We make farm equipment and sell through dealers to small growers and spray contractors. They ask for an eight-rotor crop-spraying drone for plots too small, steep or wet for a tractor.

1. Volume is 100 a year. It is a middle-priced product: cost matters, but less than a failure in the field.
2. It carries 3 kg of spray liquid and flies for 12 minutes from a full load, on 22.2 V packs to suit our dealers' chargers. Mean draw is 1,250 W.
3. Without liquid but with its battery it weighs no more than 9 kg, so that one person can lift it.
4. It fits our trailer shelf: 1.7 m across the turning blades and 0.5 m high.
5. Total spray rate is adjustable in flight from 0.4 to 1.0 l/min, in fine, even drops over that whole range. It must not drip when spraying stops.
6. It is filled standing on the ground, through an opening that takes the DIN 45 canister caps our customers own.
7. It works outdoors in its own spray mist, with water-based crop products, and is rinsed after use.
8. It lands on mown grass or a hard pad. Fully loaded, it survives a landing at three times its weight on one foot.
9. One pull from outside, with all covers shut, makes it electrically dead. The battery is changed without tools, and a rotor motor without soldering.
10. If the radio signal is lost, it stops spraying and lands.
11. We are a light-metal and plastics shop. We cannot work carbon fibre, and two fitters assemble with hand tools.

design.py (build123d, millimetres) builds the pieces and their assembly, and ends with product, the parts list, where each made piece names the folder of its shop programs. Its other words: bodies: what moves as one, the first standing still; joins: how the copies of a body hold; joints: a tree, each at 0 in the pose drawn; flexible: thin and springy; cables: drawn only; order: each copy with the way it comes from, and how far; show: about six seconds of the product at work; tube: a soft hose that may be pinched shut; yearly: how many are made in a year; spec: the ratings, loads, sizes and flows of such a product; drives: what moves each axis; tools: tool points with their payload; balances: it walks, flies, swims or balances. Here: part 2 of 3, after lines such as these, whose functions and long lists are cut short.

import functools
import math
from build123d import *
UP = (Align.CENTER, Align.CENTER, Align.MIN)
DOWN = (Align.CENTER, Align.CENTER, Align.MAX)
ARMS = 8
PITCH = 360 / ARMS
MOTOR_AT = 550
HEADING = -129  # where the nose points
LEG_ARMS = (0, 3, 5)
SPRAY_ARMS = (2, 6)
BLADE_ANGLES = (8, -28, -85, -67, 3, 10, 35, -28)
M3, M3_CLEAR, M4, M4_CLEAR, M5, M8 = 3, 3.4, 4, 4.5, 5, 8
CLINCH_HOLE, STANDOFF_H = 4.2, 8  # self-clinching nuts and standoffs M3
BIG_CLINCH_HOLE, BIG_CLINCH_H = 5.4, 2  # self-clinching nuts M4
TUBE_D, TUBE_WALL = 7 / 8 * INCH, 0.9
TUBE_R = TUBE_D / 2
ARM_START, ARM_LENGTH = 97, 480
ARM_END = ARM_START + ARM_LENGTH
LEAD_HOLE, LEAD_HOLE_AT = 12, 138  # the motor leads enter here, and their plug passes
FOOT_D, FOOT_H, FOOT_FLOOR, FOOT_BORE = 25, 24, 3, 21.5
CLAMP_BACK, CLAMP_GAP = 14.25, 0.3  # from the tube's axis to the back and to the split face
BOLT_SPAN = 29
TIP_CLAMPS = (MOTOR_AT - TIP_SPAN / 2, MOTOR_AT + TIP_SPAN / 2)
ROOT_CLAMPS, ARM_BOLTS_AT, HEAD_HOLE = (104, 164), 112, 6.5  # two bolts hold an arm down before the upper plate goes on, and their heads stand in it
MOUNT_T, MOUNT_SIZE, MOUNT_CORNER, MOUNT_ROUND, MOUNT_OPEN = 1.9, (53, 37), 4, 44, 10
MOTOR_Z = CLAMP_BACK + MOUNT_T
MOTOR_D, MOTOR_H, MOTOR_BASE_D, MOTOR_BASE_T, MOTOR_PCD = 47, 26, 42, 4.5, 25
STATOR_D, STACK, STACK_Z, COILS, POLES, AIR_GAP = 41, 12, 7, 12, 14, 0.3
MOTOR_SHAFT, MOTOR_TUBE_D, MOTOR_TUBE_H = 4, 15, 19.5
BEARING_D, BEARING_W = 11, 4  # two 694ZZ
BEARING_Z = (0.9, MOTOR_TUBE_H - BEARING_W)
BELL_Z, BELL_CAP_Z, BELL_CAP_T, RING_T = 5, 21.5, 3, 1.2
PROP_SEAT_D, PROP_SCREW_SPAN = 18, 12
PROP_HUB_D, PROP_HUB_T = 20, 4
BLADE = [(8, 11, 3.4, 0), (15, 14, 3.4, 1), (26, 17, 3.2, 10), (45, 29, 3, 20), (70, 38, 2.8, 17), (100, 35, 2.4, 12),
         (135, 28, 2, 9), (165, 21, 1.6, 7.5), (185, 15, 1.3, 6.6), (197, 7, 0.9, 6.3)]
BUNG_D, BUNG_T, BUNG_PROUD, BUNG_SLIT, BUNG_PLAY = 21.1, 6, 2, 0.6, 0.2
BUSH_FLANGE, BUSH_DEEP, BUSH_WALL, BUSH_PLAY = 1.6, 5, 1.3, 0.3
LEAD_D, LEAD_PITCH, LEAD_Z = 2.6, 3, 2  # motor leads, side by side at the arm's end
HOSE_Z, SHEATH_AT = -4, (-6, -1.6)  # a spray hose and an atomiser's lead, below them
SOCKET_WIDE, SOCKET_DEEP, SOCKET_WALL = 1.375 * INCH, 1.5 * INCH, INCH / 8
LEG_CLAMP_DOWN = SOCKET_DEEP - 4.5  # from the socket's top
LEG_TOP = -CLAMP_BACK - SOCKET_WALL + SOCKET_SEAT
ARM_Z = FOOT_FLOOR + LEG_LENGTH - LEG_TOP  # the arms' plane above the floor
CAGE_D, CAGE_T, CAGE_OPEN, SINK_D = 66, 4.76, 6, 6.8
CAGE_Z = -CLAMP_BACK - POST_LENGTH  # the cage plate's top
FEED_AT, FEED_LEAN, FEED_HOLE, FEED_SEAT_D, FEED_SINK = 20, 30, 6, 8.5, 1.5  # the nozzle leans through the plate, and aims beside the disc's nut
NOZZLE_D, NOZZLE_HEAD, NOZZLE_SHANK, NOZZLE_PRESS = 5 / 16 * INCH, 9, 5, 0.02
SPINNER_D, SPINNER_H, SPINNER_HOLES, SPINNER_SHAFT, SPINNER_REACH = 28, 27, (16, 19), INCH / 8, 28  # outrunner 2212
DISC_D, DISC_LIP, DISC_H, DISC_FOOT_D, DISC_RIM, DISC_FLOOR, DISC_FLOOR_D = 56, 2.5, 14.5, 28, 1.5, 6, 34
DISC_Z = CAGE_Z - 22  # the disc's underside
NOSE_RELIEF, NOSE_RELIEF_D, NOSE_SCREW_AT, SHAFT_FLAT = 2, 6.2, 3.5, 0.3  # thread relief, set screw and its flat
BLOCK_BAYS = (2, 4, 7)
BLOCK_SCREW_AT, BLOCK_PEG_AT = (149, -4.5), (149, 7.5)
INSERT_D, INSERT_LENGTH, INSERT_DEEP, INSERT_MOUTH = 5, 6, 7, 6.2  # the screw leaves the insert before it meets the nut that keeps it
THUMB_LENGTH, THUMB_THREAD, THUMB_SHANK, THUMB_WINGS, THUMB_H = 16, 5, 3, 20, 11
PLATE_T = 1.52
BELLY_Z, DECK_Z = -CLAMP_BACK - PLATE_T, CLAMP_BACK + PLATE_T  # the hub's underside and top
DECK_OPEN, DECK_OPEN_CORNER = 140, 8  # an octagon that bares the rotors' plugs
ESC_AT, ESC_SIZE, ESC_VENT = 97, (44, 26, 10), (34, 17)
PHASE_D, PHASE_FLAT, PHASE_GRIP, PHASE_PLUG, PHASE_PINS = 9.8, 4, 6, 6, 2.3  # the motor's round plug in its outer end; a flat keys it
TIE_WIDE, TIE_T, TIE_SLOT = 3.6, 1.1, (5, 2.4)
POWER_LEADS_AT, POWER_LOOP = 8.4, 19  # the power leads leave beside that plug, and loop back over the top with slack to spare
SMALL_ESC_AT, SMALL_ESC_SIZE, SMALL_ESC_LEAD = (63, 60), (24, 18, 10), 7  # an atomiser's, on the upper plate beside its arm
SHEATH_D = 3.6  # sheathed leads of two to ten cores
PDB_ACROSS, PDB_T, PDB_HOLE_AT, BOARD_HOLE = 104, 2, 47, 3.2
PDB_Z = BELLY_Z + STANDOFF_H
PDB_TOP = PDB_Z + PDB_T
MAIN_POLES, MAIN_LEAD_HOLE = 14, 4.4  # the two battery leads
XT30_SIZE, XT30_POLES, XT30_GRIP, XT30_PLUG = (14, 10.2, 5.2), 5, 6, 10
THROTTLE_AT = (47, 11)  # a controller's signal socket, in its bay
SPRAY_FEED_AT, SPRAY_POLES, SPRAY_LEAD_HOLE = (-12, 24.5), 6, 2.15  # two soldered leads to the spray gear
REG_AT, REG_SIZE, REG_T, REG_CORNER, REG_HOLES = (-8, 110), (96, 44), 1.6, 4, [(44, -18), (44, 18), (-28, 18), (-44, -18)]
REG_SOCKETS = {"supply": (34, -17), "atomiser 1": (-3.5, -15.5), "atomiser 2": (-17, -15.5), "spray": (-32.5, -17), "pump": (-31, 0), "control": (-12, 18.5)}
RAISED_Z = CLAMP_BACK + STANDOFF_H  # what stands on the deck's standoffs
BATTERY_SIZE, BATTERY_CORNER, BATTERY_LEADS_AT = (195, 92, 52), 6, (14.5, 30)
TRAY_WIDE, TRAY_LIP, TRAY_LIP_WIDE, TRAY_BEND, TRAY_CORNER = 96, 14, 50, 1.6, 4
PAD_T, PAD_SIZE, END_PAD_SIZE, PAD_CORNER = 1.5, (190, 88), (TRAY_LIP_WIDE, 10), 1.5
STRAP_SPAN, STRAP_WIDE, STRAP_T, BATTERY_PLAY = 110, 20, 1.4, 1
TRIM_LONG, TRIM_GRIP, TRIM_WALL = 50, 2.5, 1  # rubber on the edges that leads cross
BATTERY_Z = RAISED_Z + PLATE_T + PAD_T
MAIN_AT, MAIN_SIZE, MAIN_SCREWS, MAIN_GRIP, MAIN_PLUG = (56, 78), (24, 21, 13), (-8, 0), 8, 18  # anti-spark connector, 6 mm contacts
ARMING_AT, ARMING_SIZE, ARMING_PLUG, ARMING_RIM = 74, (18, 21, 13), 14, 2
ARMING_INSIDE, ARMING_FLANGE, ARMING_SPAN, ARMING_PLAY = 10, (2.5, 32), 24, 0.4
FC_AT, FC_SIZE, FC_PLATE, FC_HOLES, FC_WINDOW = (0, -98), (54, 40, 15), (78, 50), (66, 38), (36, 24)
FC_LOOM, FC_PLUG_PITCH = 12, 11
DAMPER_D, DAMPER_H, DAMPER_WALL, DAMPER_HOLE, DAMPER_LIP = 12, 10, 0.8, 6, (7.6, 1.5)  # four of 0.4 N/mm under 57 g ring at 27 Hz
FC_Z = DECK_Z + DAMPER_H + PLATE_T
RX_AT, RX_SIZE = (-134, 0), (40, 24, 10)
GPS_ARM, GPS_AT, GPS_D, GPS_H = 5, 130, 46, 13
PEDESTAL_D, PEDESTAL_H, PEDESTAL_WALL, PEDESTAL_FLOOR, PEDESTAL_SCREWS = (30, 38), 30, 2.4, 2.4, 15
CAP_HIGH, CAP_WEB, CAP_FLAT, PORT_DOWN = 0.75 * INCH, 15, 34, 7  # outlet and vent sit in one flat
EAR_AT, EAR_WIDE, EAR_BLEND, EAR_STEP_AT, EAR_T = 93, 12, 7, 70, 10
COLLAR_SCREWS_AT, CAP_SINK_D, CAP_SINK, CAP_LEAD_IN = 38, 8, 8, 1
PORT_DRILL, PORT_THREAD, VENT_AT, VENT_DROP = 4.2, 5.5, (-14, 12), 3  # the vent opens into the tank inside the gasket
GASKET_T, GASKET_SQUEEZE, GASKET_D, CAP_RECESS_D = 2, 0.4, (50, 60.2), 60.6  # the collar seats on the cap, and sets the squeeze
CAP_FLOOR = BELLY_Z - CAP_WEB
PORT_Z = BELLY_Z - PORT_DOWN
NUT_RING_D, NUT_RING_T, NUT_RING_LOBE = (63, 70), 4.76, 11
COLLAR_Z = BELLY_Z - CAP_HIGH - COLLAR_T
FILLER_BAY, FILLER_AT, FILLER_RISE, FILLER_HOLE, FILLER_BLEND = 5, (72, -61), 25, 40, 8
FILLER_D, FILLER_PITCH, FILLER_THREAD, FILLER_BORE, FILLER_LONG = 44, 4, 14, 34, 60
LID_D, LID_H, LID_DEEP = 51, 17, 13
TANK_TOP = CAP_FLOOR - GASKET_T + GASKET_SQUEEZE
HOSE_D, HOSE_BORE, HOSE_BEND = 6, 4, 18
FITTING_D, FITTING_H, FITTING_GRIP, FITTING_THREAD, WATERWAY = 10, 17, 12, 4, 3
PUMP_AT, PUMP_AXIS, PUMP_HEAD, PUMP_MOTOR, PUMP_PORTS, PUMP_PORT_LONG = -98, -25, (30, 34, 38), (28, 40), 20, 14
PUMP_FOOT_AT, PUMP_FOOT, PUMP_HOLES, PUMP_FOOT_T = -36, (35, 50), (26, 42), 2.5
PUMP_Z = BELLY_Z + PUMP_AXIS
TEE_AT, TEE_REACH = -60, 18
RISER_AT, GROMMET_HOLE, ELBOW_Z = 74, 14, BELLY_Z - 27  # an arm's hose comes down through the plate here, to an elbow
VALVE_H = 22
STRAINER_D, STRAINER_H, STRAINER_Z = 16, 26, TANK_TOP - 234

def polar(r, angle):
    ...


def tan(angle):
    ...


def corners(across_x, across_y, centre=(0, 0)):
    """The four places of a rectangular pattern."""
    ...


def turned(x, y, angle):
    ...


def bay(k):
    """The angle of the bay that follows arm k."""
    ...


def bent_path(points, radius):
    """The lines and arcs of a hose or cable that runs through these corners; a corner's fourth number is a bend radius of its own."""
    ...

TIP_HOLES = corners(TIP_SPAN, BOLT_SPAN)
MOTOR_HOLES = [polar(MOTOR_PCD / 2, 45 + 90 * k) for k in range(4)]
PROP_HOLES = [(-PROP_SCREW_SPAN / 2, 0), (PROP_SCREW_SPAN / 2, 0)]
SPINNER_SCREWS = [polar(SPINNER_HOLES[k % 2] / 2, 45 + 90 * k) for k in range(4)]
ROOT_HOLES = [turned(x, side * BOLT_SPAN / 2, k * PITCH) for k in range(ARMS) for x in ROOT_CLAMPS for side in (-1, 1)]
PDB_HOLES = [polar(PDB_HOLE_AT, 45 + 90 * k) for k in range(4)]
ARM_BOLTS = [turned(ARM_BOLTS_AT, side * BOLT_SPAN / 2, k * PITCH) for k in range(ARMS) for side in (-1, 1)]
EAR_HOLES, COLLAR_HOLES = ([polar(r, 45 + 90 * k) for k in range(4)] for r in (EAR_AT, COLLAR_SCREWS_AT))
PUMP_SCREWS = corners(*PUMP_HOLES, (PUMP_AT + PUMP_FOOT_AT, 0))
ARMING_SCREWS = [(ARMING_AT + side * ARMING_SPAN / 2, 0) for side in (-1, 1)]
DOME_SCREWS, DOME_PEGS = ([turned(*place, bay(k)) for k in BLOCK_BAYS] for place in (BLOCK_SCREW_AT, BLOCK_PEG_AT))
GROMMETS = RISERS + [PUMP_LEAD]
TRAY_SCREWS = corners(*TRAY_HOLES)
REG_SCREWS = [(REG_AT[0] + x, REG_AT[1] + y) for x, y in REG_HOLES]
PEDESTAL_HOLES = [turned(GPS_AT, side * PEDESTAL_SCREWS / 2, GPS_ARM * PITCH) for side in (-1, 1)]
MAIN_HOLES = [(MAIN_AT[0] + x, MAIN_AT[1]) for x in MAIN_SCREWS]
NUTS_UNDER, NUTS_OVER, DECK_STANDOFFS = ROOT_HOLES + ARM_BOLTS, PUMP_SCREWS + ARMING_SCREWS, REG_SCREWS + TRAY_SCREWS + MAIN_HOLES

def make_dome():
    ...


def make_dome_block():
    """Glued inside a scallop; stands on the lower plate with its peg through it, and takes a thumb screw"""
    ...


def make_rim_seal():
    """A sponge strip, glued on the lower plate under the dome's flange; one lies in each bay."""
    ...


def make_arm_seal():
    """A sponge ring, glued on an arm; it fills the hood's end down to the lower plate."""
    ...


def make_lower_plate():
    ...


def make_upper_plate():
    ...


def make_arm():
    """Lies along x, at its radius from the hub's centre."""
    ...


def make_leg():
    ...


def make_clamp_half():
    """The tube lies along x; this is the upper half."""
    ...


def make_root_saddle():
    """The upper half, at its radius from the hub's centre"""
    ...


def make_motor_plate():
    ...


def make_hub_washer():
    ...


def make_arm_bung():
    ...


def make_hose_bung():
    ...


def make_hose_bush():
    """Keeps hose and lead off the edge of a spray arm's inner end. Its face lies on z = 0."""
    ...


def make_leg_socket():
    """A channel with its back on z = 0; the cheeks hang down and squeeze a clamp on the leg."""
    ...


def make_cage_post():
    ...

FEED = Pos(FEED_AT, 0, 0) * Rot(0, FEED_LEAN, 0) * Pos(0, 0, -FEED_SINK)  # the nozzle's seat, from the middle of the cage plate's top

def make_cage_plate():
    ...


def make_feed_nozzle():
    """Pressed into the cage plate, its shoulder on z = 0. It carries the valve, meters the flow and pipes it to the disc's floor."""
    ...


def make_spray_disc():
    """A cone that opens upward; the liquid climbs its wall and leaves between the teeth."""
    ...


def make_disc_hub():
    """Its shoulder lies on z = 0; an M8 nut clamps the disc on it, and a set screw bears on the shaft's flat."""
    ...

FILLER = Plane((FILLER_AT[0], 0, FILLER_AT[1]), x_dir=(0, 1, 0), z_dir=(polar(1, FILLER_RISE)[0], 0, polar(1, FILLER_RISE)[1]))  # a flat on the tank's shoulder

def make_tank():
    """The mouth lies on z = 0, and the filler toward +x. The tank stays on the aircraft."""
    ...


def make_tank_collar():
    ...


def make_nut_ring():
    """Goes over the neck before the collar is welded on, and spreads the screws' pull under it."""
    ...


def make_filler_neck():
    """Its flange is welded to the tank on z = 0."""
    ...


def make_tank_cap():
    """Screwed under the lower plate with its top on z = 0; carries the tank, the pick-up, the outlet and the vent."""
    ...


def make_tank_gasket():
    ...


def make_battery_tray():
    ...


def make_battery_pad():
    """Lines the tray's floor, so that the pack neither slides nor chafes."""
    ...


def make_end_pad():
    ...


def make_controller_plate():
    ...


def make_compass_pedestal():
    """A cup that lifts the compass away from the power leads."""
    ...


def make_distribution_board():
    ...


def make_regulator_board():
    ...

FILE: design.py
# ---------------------------------------------------------------- bought: motors and propellers

def make_motor_base():
    with BuildPart() as base:
        with BuildSketch():
            Circle(MOTOR_BASE_D / 2)
            with PolarLocations(MOTOR_BASE_D / 2 - 6.5, 3, 90, 270):
                SlotOverall(11, 7, rotation=90, mode=Mode.SUBTRACT)  # air windows; the leads enter on the fourth side
            with Locations(MOTOR_HOLES):
                Circle(M3 / 2, mode=Mode.SUBTRACT)
        extrude(amount=MOTOR_BASE_T)
        Cylinder(MOTOR_TUBE_D / 2, MOTOR_TUBE_H, align=UP)
        Hole(BEARING_D / 2 - 1)
        Cylinder(BEARING_D / 2, BEARING_Z[0] + BEARING_W, align=UP, mode=Mode.SUBTRACT)
        with Locations((0, 0, BEARING_Z[1])):
            Cylinder(BEARING_D / 2, BEARING_W, align=UP, mode=Mode.SUBTRACT)
    return base.part


def make_motor_stator():
    with BuildPart() as stator:
        with BuildSketch(Plane.XY.offset(STACK_Z)):
            Circle(STATOR_D / 2)
            Circle(STATOR_D / 2 - 1.2, mode=Mode.SUBTRACT)  # the teeth's tips
            with PolarLocations(STATOR_D / 2, COILS, 180 / COILS):
                Rectangle(4, 2, mode=Mode.SUBTRACT)
            with PolarLocations(STATOR_D * 0.36, COILS):
                Rectangle(STATOR_D / 4, 2.6)
            Circle(STATOR_D / 4 + 0.5)
            Circle(MOTOR_TUBE_D / 2, mode=Mode.SUBTRACT)
        extrude(amount=STACK)
        with Locations((0, 0, STACK_Z + STACK / 2)), PolarLocations(STATOR_D * 0.37, COILS):
            Box(7.4, 5.6, STACK + 3.4)  # the coils
    return stator.part


def make_motor_bearing():
    with BuildPart() as bearing:
        with BuildSketch():
            Circle(BEARING_D / 2)
            Circle(MOTOR_SHAFT / 2, mode=Mode.SUBTRACT)
        extrude(amount=BEARING_W)
    return bearing.part


def make_motor_magnet_ring():
    with BuildPart() as ring:
        with BuildSketch(Plane.XY.offset(BELL_Z)):
            Circle(MOTOR_D / 2)
            Circle(MOTOR_D / 2 - RING_T, mode=Mode.SUBTRACT)
        extrude(amount=BELL_CAP_Z - BELL_Z)
        with Locations((0, 0, STACK_Z)), PolarLocations(STATOR_D / 2 + AIR_GAP, POLES):
            Box(1.8, 7, STACK, align=(Align.MIN, Align.CENTER, Align.MIN))
    return ring.part


def make_motor_bell():
    with BuildPart() as bell:
        with Locations((0, 0, BELL_CAP_Z)):
            Cylinder(MOTOR_D / 2, BELL_CAP_T, align=UP)
        chamfer(bell.edges().group_by(Axis.Z)[-1], 1.2)
        with BuildSketch(Plane.XY.offset(BELL_CAP_Z)):
            with PolarLocations(MOTOR_D / 3, 6, 30):
                RectangleRounded(9, 10, 3)  # the coils show between six spokes
        extrude(amount=BELL_CAP_T, mode=Mode.SUBTRACT)
        with Locations((0, 0, MOTOR_H)):
            Cylinder(PROP_SEAT_D / 2, MOTOR_H - BELL_CAP_Z, align=DOWN)
            Cylinder(MOTOR_SHAFT / 2 + 0.8, MOTOR_H - MOTOR_TUBE_H, align=DOWN)  # bears on the upper bearing
            with Locations(PROP_HOLES):
                Hole(M3 / 2)
        with Locations((0, 0, -0.6)):
            Cylinder(MOTOR_SHAFT / 2 - 0.02, MOTOR_H + PROP_HUB_T + MOUNT_T, align=UP)
        chamfer(bell.edges().group_by(Axis.Z)[-1], 0.4)
        with BuildSketch(Plane.XY.offset(BEARING_Z[0])):
            Circle(MOTOR_SHAFT / 2 + 1)
        extrude(amount=-0.6)  # the circlip under the lower bearing
    return bell.part


def blade():
    """One cambered, twisted blade along +x, for a rotor that turns anticlockwise."""
    with BuildPart() as one:
        for r, chord, thick, angle in BLADE:
            camber = 0.04 * chord * (r > PROP_HUB_D)
            with BuildSketch(Plane.YZ.offset(r) * Location((0, PROP_HUB_T / 2), angle)):
                with BuildLine():
                    nose, tail = (0.45 * chord, -camber), (-0.55 * chord, -camber)
                    Spline(nose, (0.2 * chord, thick / 2), (-0.2 * chord, thick / 3), tail)
                    Spline(tail, (-0.2 * chord, -thick / 3), (0.2 * chord, -thick / 2), nose)
                make_face()
        loft()
    return one.part


@functools.cache
def make_anticlockwise_propeller():
    with BuildPart() as propeller:
        Cylinder(PROP_HUB_D / 2, PROP_HUB_T, align=UP)
        with PolarLocations(0, 2):
            add(blade())
        Hole(MOTOR_SHAFT / 2 + 0.01)
        with Locations(PROP_HOLES):
            Hole(M3 / 2 + 0.1)
    return propeller.part


def make_clockwise_propeller():
    with BuildPart() as propeller:
        add(make_anticlockwise_propeller())
        mirror(about=Plane.XZ, mode=Mode.REPLACE)
    return propeller.part


def make_atomiser_motor_base():
    with BuildPart() as base:
        Cylinder(SPINNER_D / 2, 6, align=UP)
        chamfer(base.edges().group_by(Axis.Z)[0], 1)
        Cylinder(4.5, SPINNER_H - 6, align=UP)
        with Locations((0, 0, 8)):
            Cylinder(11, 12, align=UP)  # the stator
        Hole(SPINNER_SHAFT / 2 + 0.03)
        with Locations(SPINNER_SCREWS):
            Cylinder(M3 / 2, 4, align=UP, mode=Mode.SUBTRACT)
    return base.part


def make_atomiser_motor_bell():
    with BuildPart() as bell:
        with Locations((0, 0, 6.6)):
            Cylinder(SPINNER_D / 2, SPINNER_H - 6.6, align=UP)
        chamfer(bell.edges().group_by(Axis.Z)[-1], 3.5)
        Cylinder(11.3, SPINNER_H - 5.95, align=UP, mode=Mode.SUBTRACT)
        with PolarLocations(7.5, 5):
            Hole(2)
        with Locations((0, 0, -SPINNER_REACH)):
            Cylinder(SPINNER_SHAFT / 2 - 0.01, SPINNER_REACH + SPINNER_H + 2, align=UP)
        with Locations((SPINNER_SHAFT / 2 - SHAFT_FLAT, 0, -SPINNER_REACH)):
            Box(1, SPINNER_SHAFT, 8, align=(Align.MIN, Align.CENTER, Align.MIN), mode=Mode.SUBTRACT)
        with BuildSketch(Plane.XY.offset(-0.05)):
            Circle(2.5)
        extrude(amount=-0.6)  # the circlip
    return bell.part


# ---------------------------------------------------------------- bought: plumbing

def hose_socket():
    """The room for a hose in a push-in fitting whose mouth lies on z = 0; the collet's claws grip it."""
    with BuildPart() as room:
        Cylinder(HOSE_D / 2 - 0.04, FITTING_GRIP, align=DOWN)
    return room.part


def push_in(high):
    """A straight fitting: M5 below z = 0, the hose from above."""
    with BuildPart() as fitting:
        with BuildSketch():
            RegularPolygon(FITTING_D / 2, 6, major_radius=False)
        extrude(amount=4)
        Cylinder(FITTING_D / 2 - 0.1, high - 2.5, align=UP)
        Cylinder(FITTING_D / 2 - 1, high, align=UP)
        Cylinder(M5 / 2, FITTING_THREAD, align=DOWN)
        Hole(WATERWAY / 2)
        with Locations((0, 0, high)):
            add(hose_socket(), mode=Mode.SUBTRACT)
    return fitting.part


def make_tee():
    with BuildPart() as tee:
        Cylinder(FITTING_D / 2, 2 * TEE_REACH, rotation=(90, 0, 0))
        with Locations(Plane(origin=(0, 0, 0), z_dir=(-1, 0, 0))):
            Cylinder(FITTING_D / 2 - 0.2, TEE_REACH, align=UP)
            Cylinder(WATERWAY / 2, TEE_REACH, align=UP, mode=Mode.SUBTRACT)
        Cylinder(WATERWAY / 2 + 0.2, 2 * TEE_REACH, rotation=(90, 0, 0), mode=Mode.SUBTRACT)
        with Locations([Plane(Vector(way) * TEE_REACH, z_dir=way) for way in ((-1, 0, 0), (0, 1, 0), (0, -1, 0))]):
            add(hose_socket(), mode=Mode.SUBTRACT)
    return tee.part


def make_elbow():
    """Its legs point up and toward -x."""
    legs = [Plane(Vector(way) * TEE_REACH, z_dir=way) for way in ((0, 0, 1), (-1, 0, 0))]
    with BuildPart() as elbow:
        Box(FITTING_D + 0.4, FITTING_D + 0.4, FITTING_D + 0.4)
        chamfer(elbow.edges().group_by(Axis.X)[-1].sort_by(Axis.Z)[0], FITTING_D / 3)
        with Locations(legs):
            Cylinder(FITTING_D / 2, TEE_REACH, align=DOWN)
            add(hose_socket(), mode=Mode.SUBTRACT)
        for leg, bore in zip(legs, (WATERWAY, WATERWAY + 0.4)):
            with Locations(leg):
                Cylinder(bore / 2, TEE_REACH + 2, align=DOWN, mode=Mode.SUBTRACT)
    return elbow.part


def make_filler_cap():
    """Its liner lies on z = 0."""
    with BuildPart() as lid:
        with Locations((0, 0, -LID_DEEP)):
            Cylinder(LID_D / 2, LID_H, align=UP)
        fillet(lid.edges().group_by(Axis.Z)[-1], 1.5)
        Cylinder(FILLER_D / 2, LID_DEEP, align=DOWN, mode=Mode.SUBTRACT)
        with PolarLocations(LID_D / 2 + 0.8, 18, 10):
            Cylinder(2, 2 * LID_H, mode=Mode.SUBTRACT)  # flutes for the fingers
    return lid.part


def make_vent():
    with BuildPart() as vent:
        with BuildSketch():
            RegularPolygon(3.5, 6, major_radius=False)
        extrude(amount=4.5)
        Cylinder(M5 / 2, FITTING_THREAD, align=DOWN)
        Hole(0.75)
    return vent.part


def make_strainer():
    with BuildPart() as strainer:
        Cylinder(STRAINER_D / 2, STRAINER_H - FITTING_GRIP, align=UP)
        fillet(strainer.edges().filter_by(GeomType.CIRCLE), 2)
        Cylinder(FITTING_D / 2, STRAINER_H, align=UP)
        with Locations((0, 0, 2)):
            Cylinder(HOSE_BORE / 2, STRAINER_H, align=UP, mode=Mode.SUBTRACT)
        with Locations((0, 0, 6)), PolarLocations(0, 3, 0, 180):
            Box(STRAINER_D, 1.2, 6, mode=Mode.SUBTRACT)  # the mesh lies behind these slots
        with Locations((0, 0, STRAINER_H)):
            add(hose_socket(), mode=Mode.SUBTRACT)
    return strainer.part


def make_pump_body():
    """Hangs from z = 0; the head's face lies on x = 0 with the inlet above the outlet, the motor behind it."""
    long, wide, high = PUMP_HEAD
    ports = [Plane((PUMP_PORT_LONG, 0, PUMP_AXIS + side * PUMP_PORTS / 2), z_dir=(1, 0, 0)) for side in (1, -1)]
    with BuildPart() as pump:
        with BuildSketch(Plane.YZ):
            with Locations((0, PUMP_AXIS)):
                RectangleRounded(wide, high, 10)
        extrude(amount=-long)
        with Locations(Plane((-long, 0, PUMP_AXIS), z_dir=(-1, 0, 0))):
            Cylinder(PUMP_MOTOR[0] / 2, PUMP_MOTOR[1], align=UP)
        with BuildSketch():
            with Locations((PUMP_FOOT_AT, 0)):
                RectangleRounded(*PUMP_FOOT, 4)
                with Locations(corners(*PUMP_HOLES)):
                    Circle(M3_CLEAR / 2, mode=Mode.SUBTRACT)
        extrude(amount=-PUMP_FOOT_T)
        with Locations((PUMP_FOOT_AT, 0, 0)):
            Box(long, 16, -PUMP_AXIS, align=DOWN)  # the saddle
        with Locations(ports):
            Cylinder(FITTING_D / 2, PUMP_PORT_LONG, align=DOWN)
            Cylinder(WATERWAY / 2, PUMP_PORT_LONG + 6, align=DOWN, mode=Mode.SUBTRACT)
            add(hose_socket(), mode=Mode.SUBTRACT)
        with Locations(Plane((-4, 0, PUMP_AXIS), z_dir=(-1, 0, 0))):
            Cylinder(PUMP_PORTS / 2 + 3, 5, align=UP, mode=Mode.SUBTRACT)  # the diaphragm's chamber
        add(pump_armature(0.05), mode=Mode.SUBTRACT)
    return pump.part


def pump_armature(play):
    with BuildPart() as armature:
        with Locations(Plane((-PUMP_HEAD[0], 0, PUMP_AXIS), z_dir=(-1, 0, 0))):
            with Locations((0, 0, -8 - play)):
                Cylinder(1.15 + play, PUMP_MOTOR[1] + 9, align=UP)
            with Locations((0, 0, PUMP_MOTOR[1] / 2)):
                Cylinder(9 + 6 * play, 24 + 2 * play)
    return armature.part


def make_pump_armature():
    return pump_armature(0)


def hose(points):
    path = Wire(bent_path(points, HOSE_BEND))
    with BuildPart() as tube:
        with BuildSketch(Plane(points[0], z_dir=Vector(points[1]) - Vector(points[0]))):
            Circle(HOSE_D / 2)
            Circle(HOSE_BORE / 2, mode=Mode.SUBTRACT)
        sweep(path=path)
    return tube.part


INLET_Z, OUTLET_Z = PUMP_Z + PUMP_PORTS / 2, PUMP_Z - PUMP_PORTS / 2
PUMP_MOUTH, CAP_MOUTH = PUMP_AT + PUMP_PORT_LONG, -CAP_FLAT - FITTING_H


def make_pick_up_hose():
    return hose([(0, 0, CAP_FLOOR - FITTING_H + FITTING_GRIP), (0, 0, STRAINER_Z + STRAINER_H - FITTING_GRIP)])


def make_suction_hose():
    return hose([(CAP_MOUTH + FITTING_GRIP, 0, PORT_Z), (CAP_MOUTH - 6, 0, PORT_Z), (PUMP_MOUTH + 6, 0, INLET_Z), (PUMP_MOUTH - FITTING_GRIP, 0, INLET_Z)])


def make_pressure_hose():
    return hose([(PUMP_MOUTH - FITTING_GRIP, 0, OUTLET_Z), (TEE_AT - TEE_REACH + FITTING_GRIP, 0, OUTLET_Z)])


def make_arm_hose():
    """From its elbow up into a spray arm, out of its end and down to the valve."""
    out, (mouth, end) = ARM_END + BUNG_PROUD + HOSE_BEND, [(Pos(MOTOR_AT, 0, CAGE_Z) * FEED * Pos(0, 0, NOZZLE_HEAD + VALVE_H - z)).position for z in (0, FITTING_GRIP)]
    return hose([(RISER_AT, 0, ELBOW_Z + TEE_REACH - FITTING_GRIP), (RISER_AT, 0, -2), (ARM_BOLTS_AT, 0, -2), (LEAD_HOLE_AT - 10, 0, -5.5), (ROOT_CLAMPS[1], 0, -5.5),
                 (TIP_CLAMPS[0], 0, HOSE_Z), (out, 0, HOSE_Z), (out, 0, mouth.Z + (out - mouth.X) / tan(FEED_LEAN)), tuple(end)])


@functools.cache
def make_left_spray_hose():
    """From the tee round the cap to the elbow under arm 3."""
    return hose([(TEE_AT, TEE_REACH - FITTING_GRIP, OUTLET_Z), (TEE_AT, RISER_AT, OUTLET_Z), (-TEE_REACH - 6, RISER_AT, ELBOW_Z),
                 (FITTING_GRIP - TEE_REACH, RISER_AT, ELBOW_Z)])


def make_right_spray_hose():
    with BuildPart() as tube:
        add(make_left_spray_hose())
        mirror(about=Plane.XZ, mode=Mode.REPLACE)
    return tube.part


# ---------------------------------------------------------------- bought: electrics

def case(size, corner):
    """A cased module that stands on z = 0."""
    with BuildPart() as module:
        with BuildSketch():
            RectangleRounded(*size[:2], corner)
        extrude(amount=size[2])
        chamfer(module.edges().group_by(Axis.Z)[-1], corner / 3)
    return module.part


def phase_round(shrink, long):
    """A length of a motor plug's keyed section, along x from x = 0."""
    with BuildPart() as length:
        with BuildSketch(Plane.YZ):
            Circle(PHASE_D / 2 - shrink)
            split(bisect_by=Plane.XZ.offset(PHASE_FLAT - shrink), keep=Keep.BOTTOM)
        extrude(amount=long)
    return length.part


def make_motor_plug():
    with BuildPart() as plug:
        add(phase_round(0, PHASE_PLUG))
        add(phase_round(0.78, -PHASE_GRIP))
    return plug.part


def controller(size, corner):
    """A speed controller's case, with the motor's socket in its +x end."""
    with BuildPart() as module:
        add(case(size, corner))
        with Locations((size[0] / 2, 0, size[2] / 2)):
            add(phase_round(0.8, -PHASE_GRIP), mode=Mode.SUBTRACT)
    return module.part


def make_speed_controller():
    with BuildPart() as esc:
        add(controller(ESC_SIZE, 2))
        with GridLocations(0, 3.5, 1, 5):
            Box(ESC_VENT[0] - 4, 1.5, PLATE_T, align=DOWN)  # fins
    return esc.part


def make_flight_controller():
    with BuildPart() as fc:
        add(case(FC_SIZE, 3))
        with Locations((-FC_SIZE[0] / 2, 0, FC_SIZE[2] / 2)), GridLocations(0, FC_PLUG_PITCH, 1, 3):
            Box(8, 9, 5)  # keyed plugs of regulator, receiver and compass
        with Locations((FC_LOOM, FC_SIZE[1] / 2, FC_SIZE[2] / 2)):
            Box(20, 6, 5)  # plug of the throttle loom
    return fc.part


def make_satellite_receiver():
    with BuildPart() as gps:
        Cylinder(GPS_D / 2, GPS_H, align=UP)
        fillet(gps.edges().group_by(Axis.Z)[-1], 5)
    return gps.part


def make_battery():
    with BuildPart() as battery:
        Box(*BATTERY_SIZE, align=UP)
        fillet(battery.edges(), BATTERY_CORNER)
    return battery.part


def band(wide, high, corner, thick, broad):
    """A closed strap about x, round a body that stands on z = 0."""
    with BuildPart() as loop:
        with BuildSketch(Plane.YZ):
            with Locations((0, high / 2)):
                RectangleRounded(wide + 2 * thick, high + 2 * thick, corner + thick)
                RectangleRounded(wide, high, corner, mode=Mode.SUBTRACT)
        extrude(amount=broad / 2, both=True)
    return loop.part


def make_battery_strap():
    wide, high = BATTERY_SIZE[1], PLATE_T + PAD_T + BATTERY_SIZE[2]
    with BuildPart() as strap:
        with BuildSketch(Plane.YZ):
            for grow, mode in ((STRAP_T, Mode.ADD), (0, Mode.SUBTRACT)):
                with BuildSketch(mode=mode) as ring:
                    with Locations((0, high / 2)):
                        Rectangle(wide + 2 * grow, high + 2 * grow)
                    fillet(ring.vertices().group_by(Axis.Y)[-1], BATTERY_CORNER + grow)
        extrude(amount=STRAP_WIDE / 2, both=True)
    return strap.part


def make_cable_tie():
    high = ESC_SIZE[2] + PLATE_T
    with BuildPart() as tie:
        add(band(ESC_SIZE[1], high, 0.1, TIE_T, TIE_WIDE))
        with Locations((0, 0, high)):
            Box(6, 6, 4.5, align=UP)
    return tie.part


def connector_socket(size, grip, screws=()):
    """Stands on z = 0 and opens toward +x; the cut corners key it."""
    with BuildPart() as socket:
        Box(*size, align=UP)
        add(connector_tongue(size, grip, 0), mode=Mode.SUBTRACT)
        for x in screws:
            with Locations((x, 0)):
                Hole(M3_CLEAR / 2)
    return socket.part


def connector_tongue(size, grip, tight):
    with BuildPart() as tongue:
        with BuildSketch(Plane.YZ.offset(size[0] / 2)) as section:
            with Locations((0, size[2] / 2)):
                Rectangle(size[1] - 1.6 + tight, size[2] - 1.6 + tight)
            chamfer(section.vertices().group_by(Axis.X)[-1], size[2] / 5)
        extrude(amount=-grip)
    return tongue.part


def connector_plug(size, grip, long):
    """Drawn as it sits in its socket."""
    with BuildPart() as plug:
        with Locations((size[0] / 2 + long / 2, 0)):
            Box(long, *size[1:], align=UP)
        add(connector_tongue(size, grip, 0.04))
    return plug.part


def make_arming_socket():
    """Has a flange for a panel."""
    with BuildPart() as socket:
        Box(*ARMING_SIZE, align=UP)
        with BuildSketch(Plane((ARMING_INSIDE - ARMING_SIZE[0] / 2, 0, ARMING_SIZE[2] / 2), x_dir=(0, 0, 1), z_dir=(1, 0, 0))):
            RectangleRounded(ARMING_FLANGE[1], ARMING_SIZE[1] + 4, 3)
            with GridLocations(ARMING_SPAN, 0, 2, 1):
                Circle(M3_CLEAR / 2, mode=Mode.SUBTRACT)
        extrude(amount=ARMING_FLANGE[0])
        add(connector_tongue(ARMING_SIZE, MAIN_GRIP, 0), mode=Mode.SUBTRACT)
    return socket.part


def make_arming_plug():
    """Its two contacts are bridged inside; it is pulled by the rim."""
    with BuildPart() as plug:
        add(connector_plug(ARMING_SIZE, MAIN_GRIP, ARMING_PLUG))
        with BuildSketch(Plane((ARMING_SIZE[0] / 2 + ARMING_PLUG, 0, ARMING_SIZE[2] / 2), x_dir=(0, 1, 0), z_dir=(1, 0, 0))):
            RectangleRounded(ARMING_SIZE[1] + 2 * ARMING_RIM, ARMING_SIZE[2] + 2 * ARMING_RIM, ARMING_RIM)
        extrude(amount=-ARMING_RIM)
    return plug.part


def make_damper():
    """A hollow ball between z = 0 and DAMPER_H; a lip at each end is pulled through its plate."""
    (lip, high), neck, end = DAMPER_LIP, DAMPER_HOLE / 2, DAMPER_H + PLATE_T
    with BuildPart() as damper:
        with BuildSketch(Plane.XZ):
            with BuildLine():
                Polyline((neck + 1, 0), (neck, 0), (neck, -PLATE_T), (lip / 2, -PLATE_T), (neck, -PLATE_T - high), (neck - 1.5, -PLATE_T - high), (neck - 1.5, DAMPER_WALL),
                         (neck + 0.6, DAMPER_WALL))
                ThreePointArc((neck + 0.6, DAMPER_WALL), (DAMPER_D / 2 - DAMPER_WALL, DAMPER_H / 2), (neck + 0.6, DAMPER_H - DAMPER_WALL))
                Polyline((neck + 0.6, DAMPER_H - DAMPER_WALL), (neck - 1.5, DAMPER_H - DAMPER_WALL), (neck - 1.5, end + high), (neck, end + high), (lip / 2, end),
                         (neck, end), (neck, DAMPER_H), (neck + 1, DAMPER_H))
                ThreePointArc((neck + 1, DAMPER_H), (DAMPER_D / 2, DAMPER_H / 2), (neck + 1, 0))
            make_face()
        revolve()
    return damper.part


# ---------------------------------------------------------------- bought: rubber parts and fasteners

def make_plate_grommet():
    """For a panel from z = 0 to PLATE_T; it goes in by its smaller lip."""
    r = GROMMET_HOLE / 2
    with BuildPart() as ring:
        Cylinder(r + 0.8, 2, align=DOWN)
        with Locations((0, 0, PLATE_T)):
            Cylinder(r + 2, 2, align=UP)
        fillet(ring.edges().group_by(Axis.Z)[0] + ring.edges().group_by(Axis.Z)[-1], 1)
        Cylinder(r, PLATE_T, align=UP)
        Hole(r - 2)
    return ring.part


def make_edge_trim():
    """On the edge y = 0 of a sheet that lies toward +y, from z = 0 to PLATE_T."""
    with BuildPart() as trim:
        with BuildSketch(Plane.YZ):
            with Locations((-TRIM_WALL, PLATE_T / 2)):
                RectangleRounded(TRIM_GRIP + TRIM_WALL, PLATE_T + 2 * TRIM_WALL, 0.8 * TRIM_WALL, align=(Align.MIN, Align.CENTER))
            Rectangle(TRIM_GRIP, PLATE_T, align=Align.MIN, mode=Mode.SUBTRACT)
        extrude(amount=TRIM_LONG / 2, both=True)
    return trim.part


def make_arm_grommet():
    """Bent to the tube, which lies along x; it faces +y."""
    with BuildPart() as ring:
        with BuildSketch(Plane.YZ):
            Circle(TUBE_R + 1.2)
            Circle(TUBE_R - TUBE_WALL - 1, mode=Mode.SUBTRACT)
        extrude(amount=LEAD_HOLE, both=True)
        with BuildSketch(Plane.XZ):
            Circle(LEAD_HOLE / 2 + 1.5)
            Circle(LEAD_HOLE / 2 - 1, mode=Mode.SUBTRACT)
        extrude(amount=-TUBE_D, mode=Mode.INTERSECT)
        with Locations((-LEAD_HOLE_AT, 0)):
            add(make_arm(), mode=Mode.SUBTRACT)
    return ring.part


def make_foot():
    with BuildPart() as foot:
        Cylinder(FOOT_D / 2, FOOT_H, align=UP)
        fillet(foot.edges().group_by(Axis.Z)[0], 2.5)
        with Locations((0, 0, FOOT_FLOOR)):
            Cylinder(FOOT_BORE / 2, FOOT_H, align=UP, mode=Mode.SUBTRACT)
    return foot.part


def screw(d, length, outline, key):
    """outline: the head as (radius, height) from the shank's top outward; key: the hexagon socket."""
    with BuildPart() as one:
        with BuildSketch(Plane.XZ):
            Polygon((0, -length), (d / 2 - 0.35, -length), (d / 2, 0.35 - length), *outline, (0, outline[-1][1]), align=None)
        revolve()
        with BuildSketch(Plane.XY.offset(outline[-1][1])):
            RegularPolygon(key / 2, 6, major_radius=False)
        extrude(amount=-0.55 * key, mode=Mode.SUBTRACT)
    return one.part


def cap_screw(length):
    """ISO 4762 M3"""
    return screw(M3, length, [(1.5, 0), (2.75, 0), (2.75, 2.7), (2.5, 3)], 2.5)


def button_screw(d, length):
    """ISO 7380"""
    return screw(d, length, [(d / 2, 0), (0.95 * d, 0), (0.95 * d, 0.1 * d), (0.75 * d, 0.36 * d), (0.42 * d, 0.55 * d)], 2 if d == M3 else 2.5)


def countersunk_screw(length):
    """ISO 10642 M3"""
    return screw(M3, length, [(1.5, -1.86), (3.36, 0)], 2)


def make_set_screw():
    """ISO 4026 M3 x 4"""
    return screw(M3, 4, [(1.5, 0)], 1.5)


def make_thumb_screw():
    """Captive: only its tip is threaded, and the thin shank turns freely in a clinch nut."""
    with BuildPart() as one:
        Cylinder(M4, 1, align=UP)  # the spring washer
        Cone(M4 - 0.2, M4 - 0.5, THUMB_H / 2, align=UP)
        with BuildSketch(Plane.XZ) as wings:
            Polygon((-3, 2), (3, 2), (THUMB_WINGS / 2, 5), (THUMB_WINGS / 2, THUMB_H), (4, THUMB_H), (2, 5), (-2, 5), (-4, THUMB_H), (-THUMB_WINGS / 2, THUMB_H),
                    (-THUMB_WINGS / 2, 5), align=None)
            fillet(wings.vertices().group_by(Axis.Y)[-1], 2)
        extrude(amount=1.1, both=True)
        Cylinder(THUMB_SHANK / 2, THUMB_LENGTH, align=DOWN)
        with Locations((0, 0, -THUMB_LENGTH)):
            Cylinder(M4 / 2, THUMB_THREAD, align=UP)
        chamfer(one.edges().group_by(Axis.Z)[0], 0.4)
    return one.part


def make_lock_nut():
    """ISO 10511 M3"""
    with BuildPart() as nut:
        with BuildSketch():
            RegularPolygon(2.75, 6, major_radius=False)
        extrude(amount=2.4)
        Cylinder(2.6, 4, align=UP)
        Hole(M3 / 2)
    return nut.part


def make_disc_nut():
    """ISO 4032 M8"""
    with BuildPart() as nut:
        with BuildSketch():
            RegularPolygon(6.5, 6, major_radius=False)
        extrude(amount=6.8)
        Hole(M8 / 2)
    return nut.part


def tapped_bush(size, *steps):
    """Clinch nuts, standoffs and inserts: (diameter, from, to) for each step."""
    with BuildPart() as bush:
        for d, low, high in steps:
            with Locations((0, 0, low)):
                Cylinder(d / 2, high - low, align=UP)
        Hole(size / 2)
    return bush.part


# ---------------------------------------------------------------- where everything stands

HUB = Pos(0, 0, ARM_Z) * Rot(0, 0, HEADING)
FLIP = Rot(180, 0, 0)
ARM = [HUB * Rot(0, 0, k * PITCH) for k in range(ARMS)]
BAY = [HUB * Rot(0, 0, bay(k)) for k in range(ARMS)]
TIP = [arm * Pos(MOTOR_AT, 0, 0) for arm in ARM]
MOTOR = [tip * Pos(0, 0, MOTOR_Z) for tip in TIP]
ROTOR = [MOTOR[k] * Rot(0, 0, BLADE_ANGLES[k] - HEADING - k * PITCH) for k in range(ARMS)]
LEG_CLAMP = [TIP[k] * Pos(0, 0, -CLAMP_BACK - LEG_CLAMP_DOWN) * Plane(origin=(0, 0, 0), x_dir=(0, 0, 1), z_dir=(0, 1, 0)).location for k in LEG_ARMS]
CAGE = [TIP[k] * Pos(0, 0, CAGE_Z) for k in SPRAY_ARMS]
DISC = [TIP[k] * Pos(0, 0, DISC_Z) for k in SPRAY_ARMS]
PLAIN_ARMS = [k for k in range(ARMS) if k not in SPRAY_ARMS]
XT30_AT = PDB_ACROSS / 2 - XT30_SIZE[0] / 2
PUMP = HUB * Pos(PUMP_AT, 0, BELLY_Z)
PEDESTAL = ARM[GPS_ARM] * Pos(GPS_AT, 0, DECK_Z)
TANK = BAY[FILLER_BAY] * Pos(0, 0, TANK_TOP)
ARMING = HUB * Plane((ARMING_AT - ARMING_SIZE[2] / 2, 0, BELLY_Z + ARMING_INSIDE - ARMING_SIZE[0] / 2), x_dir=(0, 0, -1), z_dir=(1, 0, 0)).location


def at(frame, places, z, turn=Location()):
    return [frame * Pos(x, y, z) * turn for x, y in places]


def clamp_row(radii, turn):
    return [arm * Pos(x, 0, 0) * turn for arm in ARM for x in radii]


CLAMP_HALVES = [*clamp_row(TIP_CLAMPS, FLIP), *clamp_row(TIP_CLAMPS, Location()), *[clamp * turn for clamp in LEG_CLAMP for turn in (Location(), FLIP)]]
CLAMP_BOLTS = [*[p for k in PLAIN_ARMS for p in at(TIP[k], TIP_HOLES, MOTOR_Z)],
               *[p for clamp in LEG_CLAMP for p in at(clamp, [(0, -BOLT_SPAN / 2), (0, BOLT_SPAN / 2)], SOCKET_WIDE / 2)]]
LOCK_NUTS = [*[p for k in PLAIN_ARMS for p in at(TIP[k], TIP_HOLES, -CLAMP_BACK - SOCKET_WALL * (k in LEG_ARMS), FLIP)],
             *[p for clamp in LEG_CLAMP for p in at(clamp, [(0, -BOLT_SPAN / 2), (0, BOLT_SPAN / 2)], -SOCKET_WIDE / 2, FLIP)]]
ROOT_BOLTS = [*at(HUB, ROOT_HOLES, DECK_Z), *at(HUB, ARM_BOLTS, CLAMP_BACK), *[p for k in SPRAY_ARMS for p in at(TIP[k], TIP_HOLES, MOTOR_Z)]]
CLINCH_NUTS = [*at(HUB, NUTS_UNDER, BELLY_Z, FLIP), *at(HUB, NUTS_OVER, -CLAMP_BACK), *at(HUB, PEDESTAL_HOLES, CLAMP_BACK, FLIP)]
BIG_CLINCH_NUTS = [*at(HUB, DOME_SCREWS, BELLY_Z, FLIP), *at(HUB, EAR_HOLES, -CLAMP_BACK)]
STANDOFFS = [*at(HUB, PDB_HOLES, BELLY_Z), *at(HUB, DECK_STANDOFFS, CLAMP_BACK)]
DECK_SCREWS = [*at(HUB, PDB_HOLES, PDB_TOP), *at(HUB, REG_SCREWS, RAISED_Z + REG_T), *at(HUB, TRAY_SCREWS, RAISED_Z + PLATE_T),
               *at(HUB, PUMP_SCREWS, BELLY_Z - PUMP_FOOT_T, FLIP), *at(HUB, PEDESTAL_HOLES, DECK_Z + PEDESTAL_FLOOR),
               *at(HUB, ARMING_SCREWS, BELLY_Z - ARMING_FLANGE[0], FLIP)]
THUMB_SCREWS = [BAY[k] * Pos(*BLOCK_SCREW_AT, BELLY_Z - BIG_CLINCH_H) * FLIP for k in BLOCK_BAYS]
END_PADS = [HUB * Plane((side * (BATTERY_SIZE[0] / 2 + BATTERY_PLAY), 0, RAISED_Z + TRAY_LIP - END_PAD_SIZE[1] / 2), x_dir=(0, 1, 0), z_dir=(side, 0, 0)).location
            for side in (-1, 1)]
TRIMS = [*[HUB * Rot(0, 0, turn) * Pos(0, DECK_OPEN / 2, CLAMP_BACK) for turn in (0, 180, 270)],
         *[HUB * Rot(0, 0, turn) * Pos(0, -TRAY_WIDE / 2, RAISED_Z) for turn in (0, 180)]]
OUTER_END, INNER_END = Plane.YZ.offset(ARM_END + BUNG_PROUD - BUNG_T).location, Plane.YZ.offset(ARM_START - BUSH_FLANGE).location
SMALL_ESC = [ARM[k] * Pos(*SMALL_ESC_AT, DECK_Z) * Rot(0, 0, -90) for k in SPRAY_ARMS]

MOTOR_PLUGS = [*[place * Pos(ESC_AT + ESC_SIZE[0] / 2, 0, ESC_SIZE[2] / 2 - CLAMP_BACK) for place in BAY],
               *[place * Pos(SMALL_ESC_SIZE[0] / 2, 0, SMALL_ESC_SIZE[2] / 2) for place in SMALL_ESC]]

if __name__ == "__main__":
    clamp_half, arm, leg, foot, leg_socket = make_clamp_half(), make_arm(), make_leg(), make_foot(), make_leg_socket()
    root_saddle, nozzle, arm_hose, elbow = make_root_saddle(), make_feed_nozzle(), make_arm_hose(), make_elbow()
    motor_plate, hub_washer, motor_plug = make_motor_plate(), make_hub_washer(), make_motor_plug()
    arm_bung, hose_bung, hose_bush, arm_grommet = make_arm_bung(), make_hose_bung(), make_hose_bush(), make_arm_grommet()
    motor_base, stator, bearing, bell, magnet_ring = make_motor_base(), make_motor_stator(), make_motor_bearing(), make_motor_bell(), make_motor_magnet_ring()
    anticlockwise, clockwise = make_anticlockwise_propeller(), make_clockwise_propeller()
    post, cage_plate, disc, disc_hub, disc_nut = make_cage_post(), make_cage_plate(), make_spray_disc(), make_disc_hub(), make_disc_nut()
    spinner_base, spinner_bell, valve, fitting = make_atomiser_motor_base(), make_atomiser_motor_bell(), push_in(VALVE_H), push_in(FITTING_H)
    esc, small_esc, tie, damper = make_speed_controller(), controller(SMALL_ESC_SIZE, 1.5), make_cable_tie(), make_damper()
    xt30_socket, xt30_plug = connector_socket(XT30_SIZE, XT30_GRIP), connector_plug(XT30_SIZE, XT30_GRIP, XT30_PLUG)
    dome_block, end_pad, strap, plate_grommet, edge_trim = make_dome_block(), make_end_pad(), make_battery_strap(), make_plate_grommet(), make_edge_trim()
    rim_seal, arm_seal = make_rim_seal(), make_arm_seal()
    clamp_bolt, root_bolt, motor_screw, lock_nut = cap_screw(40), cap_screw(35), cap_screw(6), make_lock_nut()
    propeller_screw, deck_screw, socket_screw, tank_screw = button_screw(M3, 10), button_screw(M3, 6), button_screw(M3, 20), button_screw(M4, 16)
    post_screw, spinner_screw, set_screw, thumb_screw = countersunk_screw(10), countersunk_screw(8), make_set_screw(), make_thumb_screw()
    clinch_nut, standoff = tapped_bush(M3, (CLINCH_HOLE, -0.9, 0), (6.3, 0, 1.5)), tapped_bush(M3, (CLINCH_HOLE, 0, STANDOFF_H))
    big_clinch_nut, insert = tapped_bush(M4, (BIG_CLINCH_HOLE, -0.9, 0), (7.9, 0, BIG_CLINCH_H)), tapped_bush(M4, (INSERT_D, -INSERT_LENGTH, 0))
    collar_screw = button_screw(M4, 25)
    assembly = Compound(children=[
        HUB * Pos(0, 0, BELLY_Z) * make_lower_plate(),  # Lower plate-1
        HUB * Pos(0, 0, CLAMP_BACK) * make_upper_plate(),  # Upper plate-1
        HUB * make_dome(),  # Dome-1
        *[BAY[k] * dome_block for k in BLOCK_BAYS],  # Dome block
        *[place * rim_seal for place in BAY],  # Rim seal
        *[place * arm_seal for place in ARM],  # Arm seal
        *[place * insert for place in at(HUB, DOME_SCREWS, INSERT_DEEP - CLAMP_BACK, FLIP)],  # Insert
        *[place * thumb_screw for place in THUMB_SCREWS],  # Thumb screw
        *[place * arm for place in ARM],  # Arm
        *[place * Pos(LEAD_HOLE_AT, 0, 0) * arm_grommet for place in ARM],  # Arm grommet
        *[ARM[k] * OUTER_END * arm_bung for k in PLAIN_ARMS],  # Arm bung
        *[ARM[k] * OUTER_END * hose_bung for k in SPRAY_ARMS],  # Hose bung
        *[ARM[k] * INNER_END * hose_bush for k in SPRAY_ARMS],  # Hose bush
        *[place * turn * root_saddle for turn in (FLIP, Location()) for place in ARM],  # Root saddle
        *[place * clamp_half for place in CLAMP_HALVES],  # Clamp half
        *[place * clamp_bolt for place in CLAMP_BOLTS],  # Clamp bolt
        *[place * lock_nut for place in LOCK_NUTS],  # Lock nut
        *[place * root_bolt for place in ROOT_BOLTS],  # Frame bolt with thread lock
        *[place * clinch_nut for place in CLINCH_NUTS],  # Clinch nut
        *[place * big_clinch_nut for place in BIG_CLINCH_NUTS],  # Large clinch nut
        *[place * standoff for place in STANDOFFS],  # Standoff
        *[place * deck_screw for place in DECK_SCREWS],  # Deck screw with locking patch
        *[place * Pos(0, 0, CLAMP_BACK) * motor_plate for place in TIP],  # Motor plate
        *[place * motor_screw for tip in TIP for place in at(tip, MOTOR_HOLES, CLAMP_BACK, FLIP)],  # Motor screw with thread lock
        *[place * motor_base for place in MOTOR],  # Motor base
        *[place * stator for place in MOTOR],  # Motor stator
        *[place * Pos(0, 0, z) * bearing for place in MOTOR for z in BEARING_Z],  # Motor bearing
        *[place * bell for place in ROTOR],  # Motor bell
        *[place * magnet_ring for place in ROTOR],  # Motor magnet ring
        *[place * Pos(0, 0, MOTOR_H) * anticlockwise for place in ROTOR[0::2]],  # Anticlockwise propeller
        *[place * Pos(0, 0, MOTOR_H) * clockwise for place in ROTOR[1::2]],  # Clockwise propeller
        *[place * Pos(0, 0, MOTOR_H + PROP_HUB_T) * hub_washer for place in ROTOR],  # Hub washer
        *[place * propeller_screw for rotor in ROTOR for place in at(rotor, PROP_HOLES, MOTOR_H + PROP_HUB_T + MOUNT_T)],  # Hub screw with thread lock
        *[TIP[k] * Pos(0, 0, -CLAMP_BACK) * leg_socket for k in LEG_ARMS],  # Leg socket
        *[TIP[k] * Pos(0, 0, LEG_TOP) * leg for k in LEG_ARMS],  # Leg
        *[TIP[k] * Pos(0, 0, -ARM_Z) * foot for k in LEG_ARMS],  # Foot
        *[place * post for cage in CAGE for place in at(cage, TIP_HOLES, 0)],  # Cage post
        *[place * Pos(0, 0, -CAGE_T) * cage_plate for place in CAGE],  # Cage plate
        *[place * post_screw for cage in CAGE for place in at(cage, TIP_HOLES, -CAGE_T, FLIP)],  # Post screw with thread lock
        *[place * spinner_screw for cage in CAGE for place in at(cage, SPINNER_SCREWS, -CAGE_T, FLIP)],  # Atomiser screw with thread lock
        *[place * spinner_base for place in CAGE],  # Atomiser motor base
        *[place * spinner_bell for place in CAGE],  # Atomiser motor bell
        *[place * disc for place in DISC],  # Spray disc
        *[place * disc_hub for place in DISC],  # Disc hub
        *[place * Pos(0, 0, DISC_FLOOR) * disc_nut for place in DISC],  # Disc nut with thread lock
        *[place * Pos(SPINNER_SHAFT / 2 - SHAFT_FLAT + 4, 0, -NOSE_SCREW_AT) * Rot(0, 90, 0) * set_screw for place in DISC],  # Set screw with thread lock
        *[place * FEED * nozzle for place in CAGE],  # Feed nozzle
        *[place * FEED * Pos(0, 0, NOZZLE_HEAD) * valve for place in CAGE],  # Anti-drip valve
        TANK * make_tank(),  # Tank-1
        TANK * FILLER.location * make_filler_neck(),  # Filler neck-1
        TANK * FILLER.offset(FILLER_LONG).location * make_filler_cap(),  # Filler cap-1
        HUB * Pos(0, 0, COLLAR_Z) * make_tank_collar(),  # Tank collar-1
        HUB * Pos(0, 0, COLLAR_Z - NUT_RING_T) * make_nut_ring(),  # Nut ring-1
        *[place * collar_screw for place in at(HUB, COLLAR_HOLES, BELLY_Z - CAP_SINK)],  # Collar screw with thread lock
        HUB * Pos(0, 0, BELLY_Z) * make_tank_cap(),  # Tank cap-1
        HUB * Pos(0, 0, CAP_FLOOR - GASKET_T) * make_tank_gasket(),  # Tank gasket-1
        *[place * tank_screw for place in at(HUB, EAR_HOLES, BELLY_Z - EAR_T, FLIP)],  # Tank cap screw with thread lock
        HUB * Pos(-CAP_FLAT, VENT_AT[1], PORT_Z) * Rot(0, -90, 0) * make_vent(),  # Vent valve-1
        HUB * Pos(0, 0, CAP_FLOOR) * FLIP * fitting,  # Hose fitting-1
        HUB * Pos(-CAP_FLAT, 0, PORT_Z) * Rot(0, -90, 0) * Rot(0, 0, 90) * fitting,  # Hose fitting-2
        HUB * Pos(0, 0, STRAINER_Z) * make_strainer(),  # Strainer-1
        HUB * make_pick_up_hose(),  # Pick-up hose-1
        HUB * make_suction_hose(),  # Suction hose-1
        HUB * make_pressure_hose(),  # Pressure hose-1
        HUB * make_left_spray_hose(),  # Left spray hose-1
        HUB * make_right_spray_hose(),  # Right spray hose-1
        *[ARM[k] * arm_hose for k in SPRAY_ARMS],  # Arm hose
        *[HUB * Pos(0, side * RISER_AT, ELBOW_Z) * elbow for side in (1, -1)],  # Elbow
        HUB * Pos(TEE_AT, 0, OUTLET_Z) * make_tee(),  # Tee-1
        PUMP * make_pump_body(),  # Pump-1
        PUMP * make_pump_armature(),  # Pump armature-1
        *[place * plate_grommet for place in at(HUB, GROMMETS, BELLY_Z)],  # Plate grommet
        *[place * edge_trim for place in TRIMS],  # Edge trim
        HUB * Pos(0, 0, PDB_Z) * make_distribution_board(),  # Distribution board-1
        *[place * Pos(XT30_AT, 0, PDB_TOP) * xt30_socket for place in BAY],  # Power socket
        *[place * Pos(XT30_AT, 0, PDB_TOP) * xt30_plug for place in BAY],  # Power plug
        *[place * Pos(ESC_AT, 0, -CLAMP_BACK) * esc for place in BAY],  # Speed controller
        *[place * motor_plug for place in MOTOR_PLUGS],  # Motor plug
        *[place * Pos(ESC_AT, 0, BELLY_Z) * tie for place in BAY],  # Cable tie
        *[place * small_esc for place in SMALL_ESC],  # Atomiser controller
        HUB * Pos(*REG_AT, RAISED_Z) * make_regulator_board(),  # Regulator board-1
        *[place * damper for place in at(HUB, corners(*FC_HOLES, FC_AT), DECK_Z)],  # Damper
        HUB * Pos(*FC_AT, DECK_Z + DAMPER_H) * make_controller_plate(),  # Controller plate-1
        HUB * Pos(*FC_AT, FC_Z) * make_flight_controller(),  # Flight controller-1
        HUB * Pos(*RX_AT, DECK_Z) * case(RX_SIZE, 2),  # Radio receiver-1
        PEDESTAL * make_compass_pedestal(),  # Compass pedestal-1
        PEDESTAL * Pos(0, 0, PEDESTAL_H) * make_satellite_receiver(),  # Satellite receiver-1
        HUB * Pos(0, 0, RAISED_Z) * make_battery_tray(),  # Battery tray-1
        HUB * Pos(0, 0, RAISED_Z + PLATE_T) * make_battery_pad(),  # Battery pad-1
        *[place * end_pad for place in END_PADS],  # End pad
        HUB * Pos(0, 0, BATTERY_Z) * make_battery(),  # Battery-1
        *[HUB * Pos(side * STRAP_SPAN / 2, 0, RAISED_Z) * strap for side in (-1, 1)],  # Battery strap
        HUB * Pos(*MAIN_AT, RAISED_Z) * connector_socket(MAIN_SIZE, MAIN_GRIP, MAIN_SCREWS),  # Main socket-1
        HUB * Pos(*MAIN_AT, RAISED_Z) * connector_plug(MAIN_SIZE, MAIN_GRIP, MAIN_PLUG),  # Battery plug-1
        *[place * socket_screw for place in at(HUB, MAIN_HOLES, RAISED_Z + MAIN_SIZE[2])],  # Socket screw with locking patch
        ARMING * make_arming_socket(),  # Arming socket-1
        ARMING * make_arming_plug(),  # Arming plug-1
    ])


# ---------------------------------------------------------------- cables

def spot(frame, *point):
    return [round(v, 3) for v in (frame * Pos(*point)).position]


def way(frame, *direction):
    return [round(v, 6) for v in (frame * Pos(*direction)).position - frame.position]


def cable(d, colour, frame, points, bend=3.15):
    """Runs through these corners, with bends of so many diameters."""
    edges = bent_path(points, bend * d)
    marks = [(edges[0], 0)]
    for edge in edges:
        if edge.geom_type == GeomType.CIRCLE and edge.length > 2 * d:
            marks.append((edge, 0.5))
        if edge.length > 0.8 or edge is edges[-1]:
            marks.append((edge, 1))
    return {"d": d, "finish": f"{colour} rubber", "through": [["frame", spot(frame, *e.position_at(t)), way(frame, *e.tangent_at(t))] for e, t in marks]}


def motor_lead(k, n):
    """One of three phases: from its plug in the controller, through the grommet, along the arm and in a loop up to the motor."""
    across, (dx, dz) = (n - 1) * LEAD_PITCH, polar(PHASE_PINS, 210 - 120 * n)
    start, heading = Vector(*turned(ESC_AT + ESC_SIZE[0] / 2 + PHASE_PLUG, dx, bay(0)), ESC_SIZE[2] / 2 - CLAMP_BACK + dz), Vector(polar(1, bay(0)))
    knee = start + heading * (10.8 + 3.2 * n)
    x, out, top = LEAD_HOLE_AT + dx, ARM_END + BUNG_PROUD + 8.5, MOTOR_Z + MOTOR_BASE_T / 2
    return cable(LEAD_D, "black", ARM[k], [start, knee, (x, 20, dz), (x, across, dz), (ROOT_CLAMPS[1], across, dz), (TIP_CLAMPS[0], across, LEAD_Z),
                                           (out, across, LEAD_Z), (out, across, top), (MOTOR_AT + math.sqrt((MOTOR_BASE_D / 2) ** 2 - across ** 2), across, top)], 3.12)


def power_lead(k, side):
    """From a controller's outer end, back over it to its plug; side is 1 for plus."""
    y, pole, start, end = POWER_LEADS_AT - side * 1.6, -side * XT30_POLES / 2, ESC_AT + ESC_SIZE[0] / 2, PDB_ACROSS / 2 + XT30_PLUG
    low, plug, out = ESC_SIZE[2] / 2 - CLAMP_BACK, PDB_TOP + XT30_SIZE[2] / 2, start + POWER_LOOP / 2 + 1
    return cable(3, "red" if side > 0 else "black", BAY[k], [(start, y, low), (out, y, low), (out, y, low + POWER_LOOP), (ESC_AT - 8, y, low + POWER_LOOP),
                                                            (end + 6, pole, plug), (end, pole, plug)])


def throttle_lead(k):
    x, y = THROTTLE_AT
    end, low = ESC_AT - ESC_SIZE[0] / 2, -CLAMP_BACK + 7
    return cable(1.6, "white", BAY[k], [(x, y, PDB_TOP), (x, y, 8), (x + 12, y, 8), (end - 7, y - 3, low), (end, y - 3, low)])


def atomiser_lead(k):
    """Three sleeved phases: from the upper plate down into the arm, along it, and in a loop outside the cage."""
    x, y, high, low = SMALL_ESC_AT[0], SMALL_ESC_AT[1] - SMALL_ESC_SIZE[0] / 2 - PHASE_PLUG, DECK_Z + SMALL_ESC_SIZE[2] / 2, CAGE_Z + 3
    return cable(SHEATH_D, "black", ARM[k], [(x, y, high), (x, y - 10, high), (x - 1, 0, 6.3), (LEAD_HOLE_AT + 15, 0, 6.3), (220, -5.5, 5.5),
                                             (330, -7.3, 0), (TIP_CLAMPS[0], *SHEATH_AT), (ARM_END + 13, *SHEATH_AT, 14), (ARM_END + 31, -8, -46, 48),
                                             (ARM_END + 6, -8.5, low, 18), (MOTOR_AT + 11.1, -8.5, low)])


MAIN_D, MAIN_Z, MAIN_RUN_Z, POLE = 6.3, RAISED_Z + MAIN_SIZE[2] / 2, 14.2, MAIN_POLES / 2
MAIN_BACK, ARMING_BACK = MAIN_AT[0] - MAIN_SIZE[0] / 2, BELLY_Z + ARMING_INSIDE


def pack_lead(side):
    """From the battery to its plug; side is 1 for plus."""
    y, pack_y, pack_z, turn = MAIN_AT[1] - side * POLE, BATTERY_LEADS_AT[0] + side * POLE, BATTERY_Z + BATTERY_LEADS_AT[1], BATTERY_SIZE[0] / 2 + 26 - side * POLE * 0.8
    return cable(MAIN_D, "red" if side > 0 else "black", HUB, [(BATTERY_SIZE[0] / 2, pack_y, pack_z), (turn, pack_y, pack_z), (turn, y, MAIN_Z),
                                                               (MAIN_BACK + MAIN_SIZE[0] + MAIN_PLUG, y, MAIN_Z)])


def spray_feed(side):
    """From the distribution board to its plug on the regulator board; side is 1 for plus."""
    x, y = SPRAY_FEED_AT[0] + side * SPRAY_POLES / 2, SPRAY_FEED_AT[1]
    plug_x, plug_y, rise = REG_AT[0] + REG_SOCKETS["spray"][0] + side * XT30_POLES / 2, REG_AT[1] + REG_SOCKETS["spray"][1], (-27 + 2 * side, 54.5)
    return cable(3, "red" if side > 0 else "black", HUB, [(x, y, PDB_TOP), (x, y, 4.5), (*rise, 13), (*rise, OVER + 8), (plug_x, plug_y, OVER + 8),
                                                          (plug_x, plug_y, RAISED_Z + REG_T)])


def from_regulator(socket, points):
    x, y = REG_AT[0] + REG_SOCKETS[socket][0], REG_AT[1] + REG_SOCKETS[socket][1]
    return cable(SHEATH_D, "grey", HUB, [(x, y, RAISED_Z + REG_T), (x, y, OVER), *points])
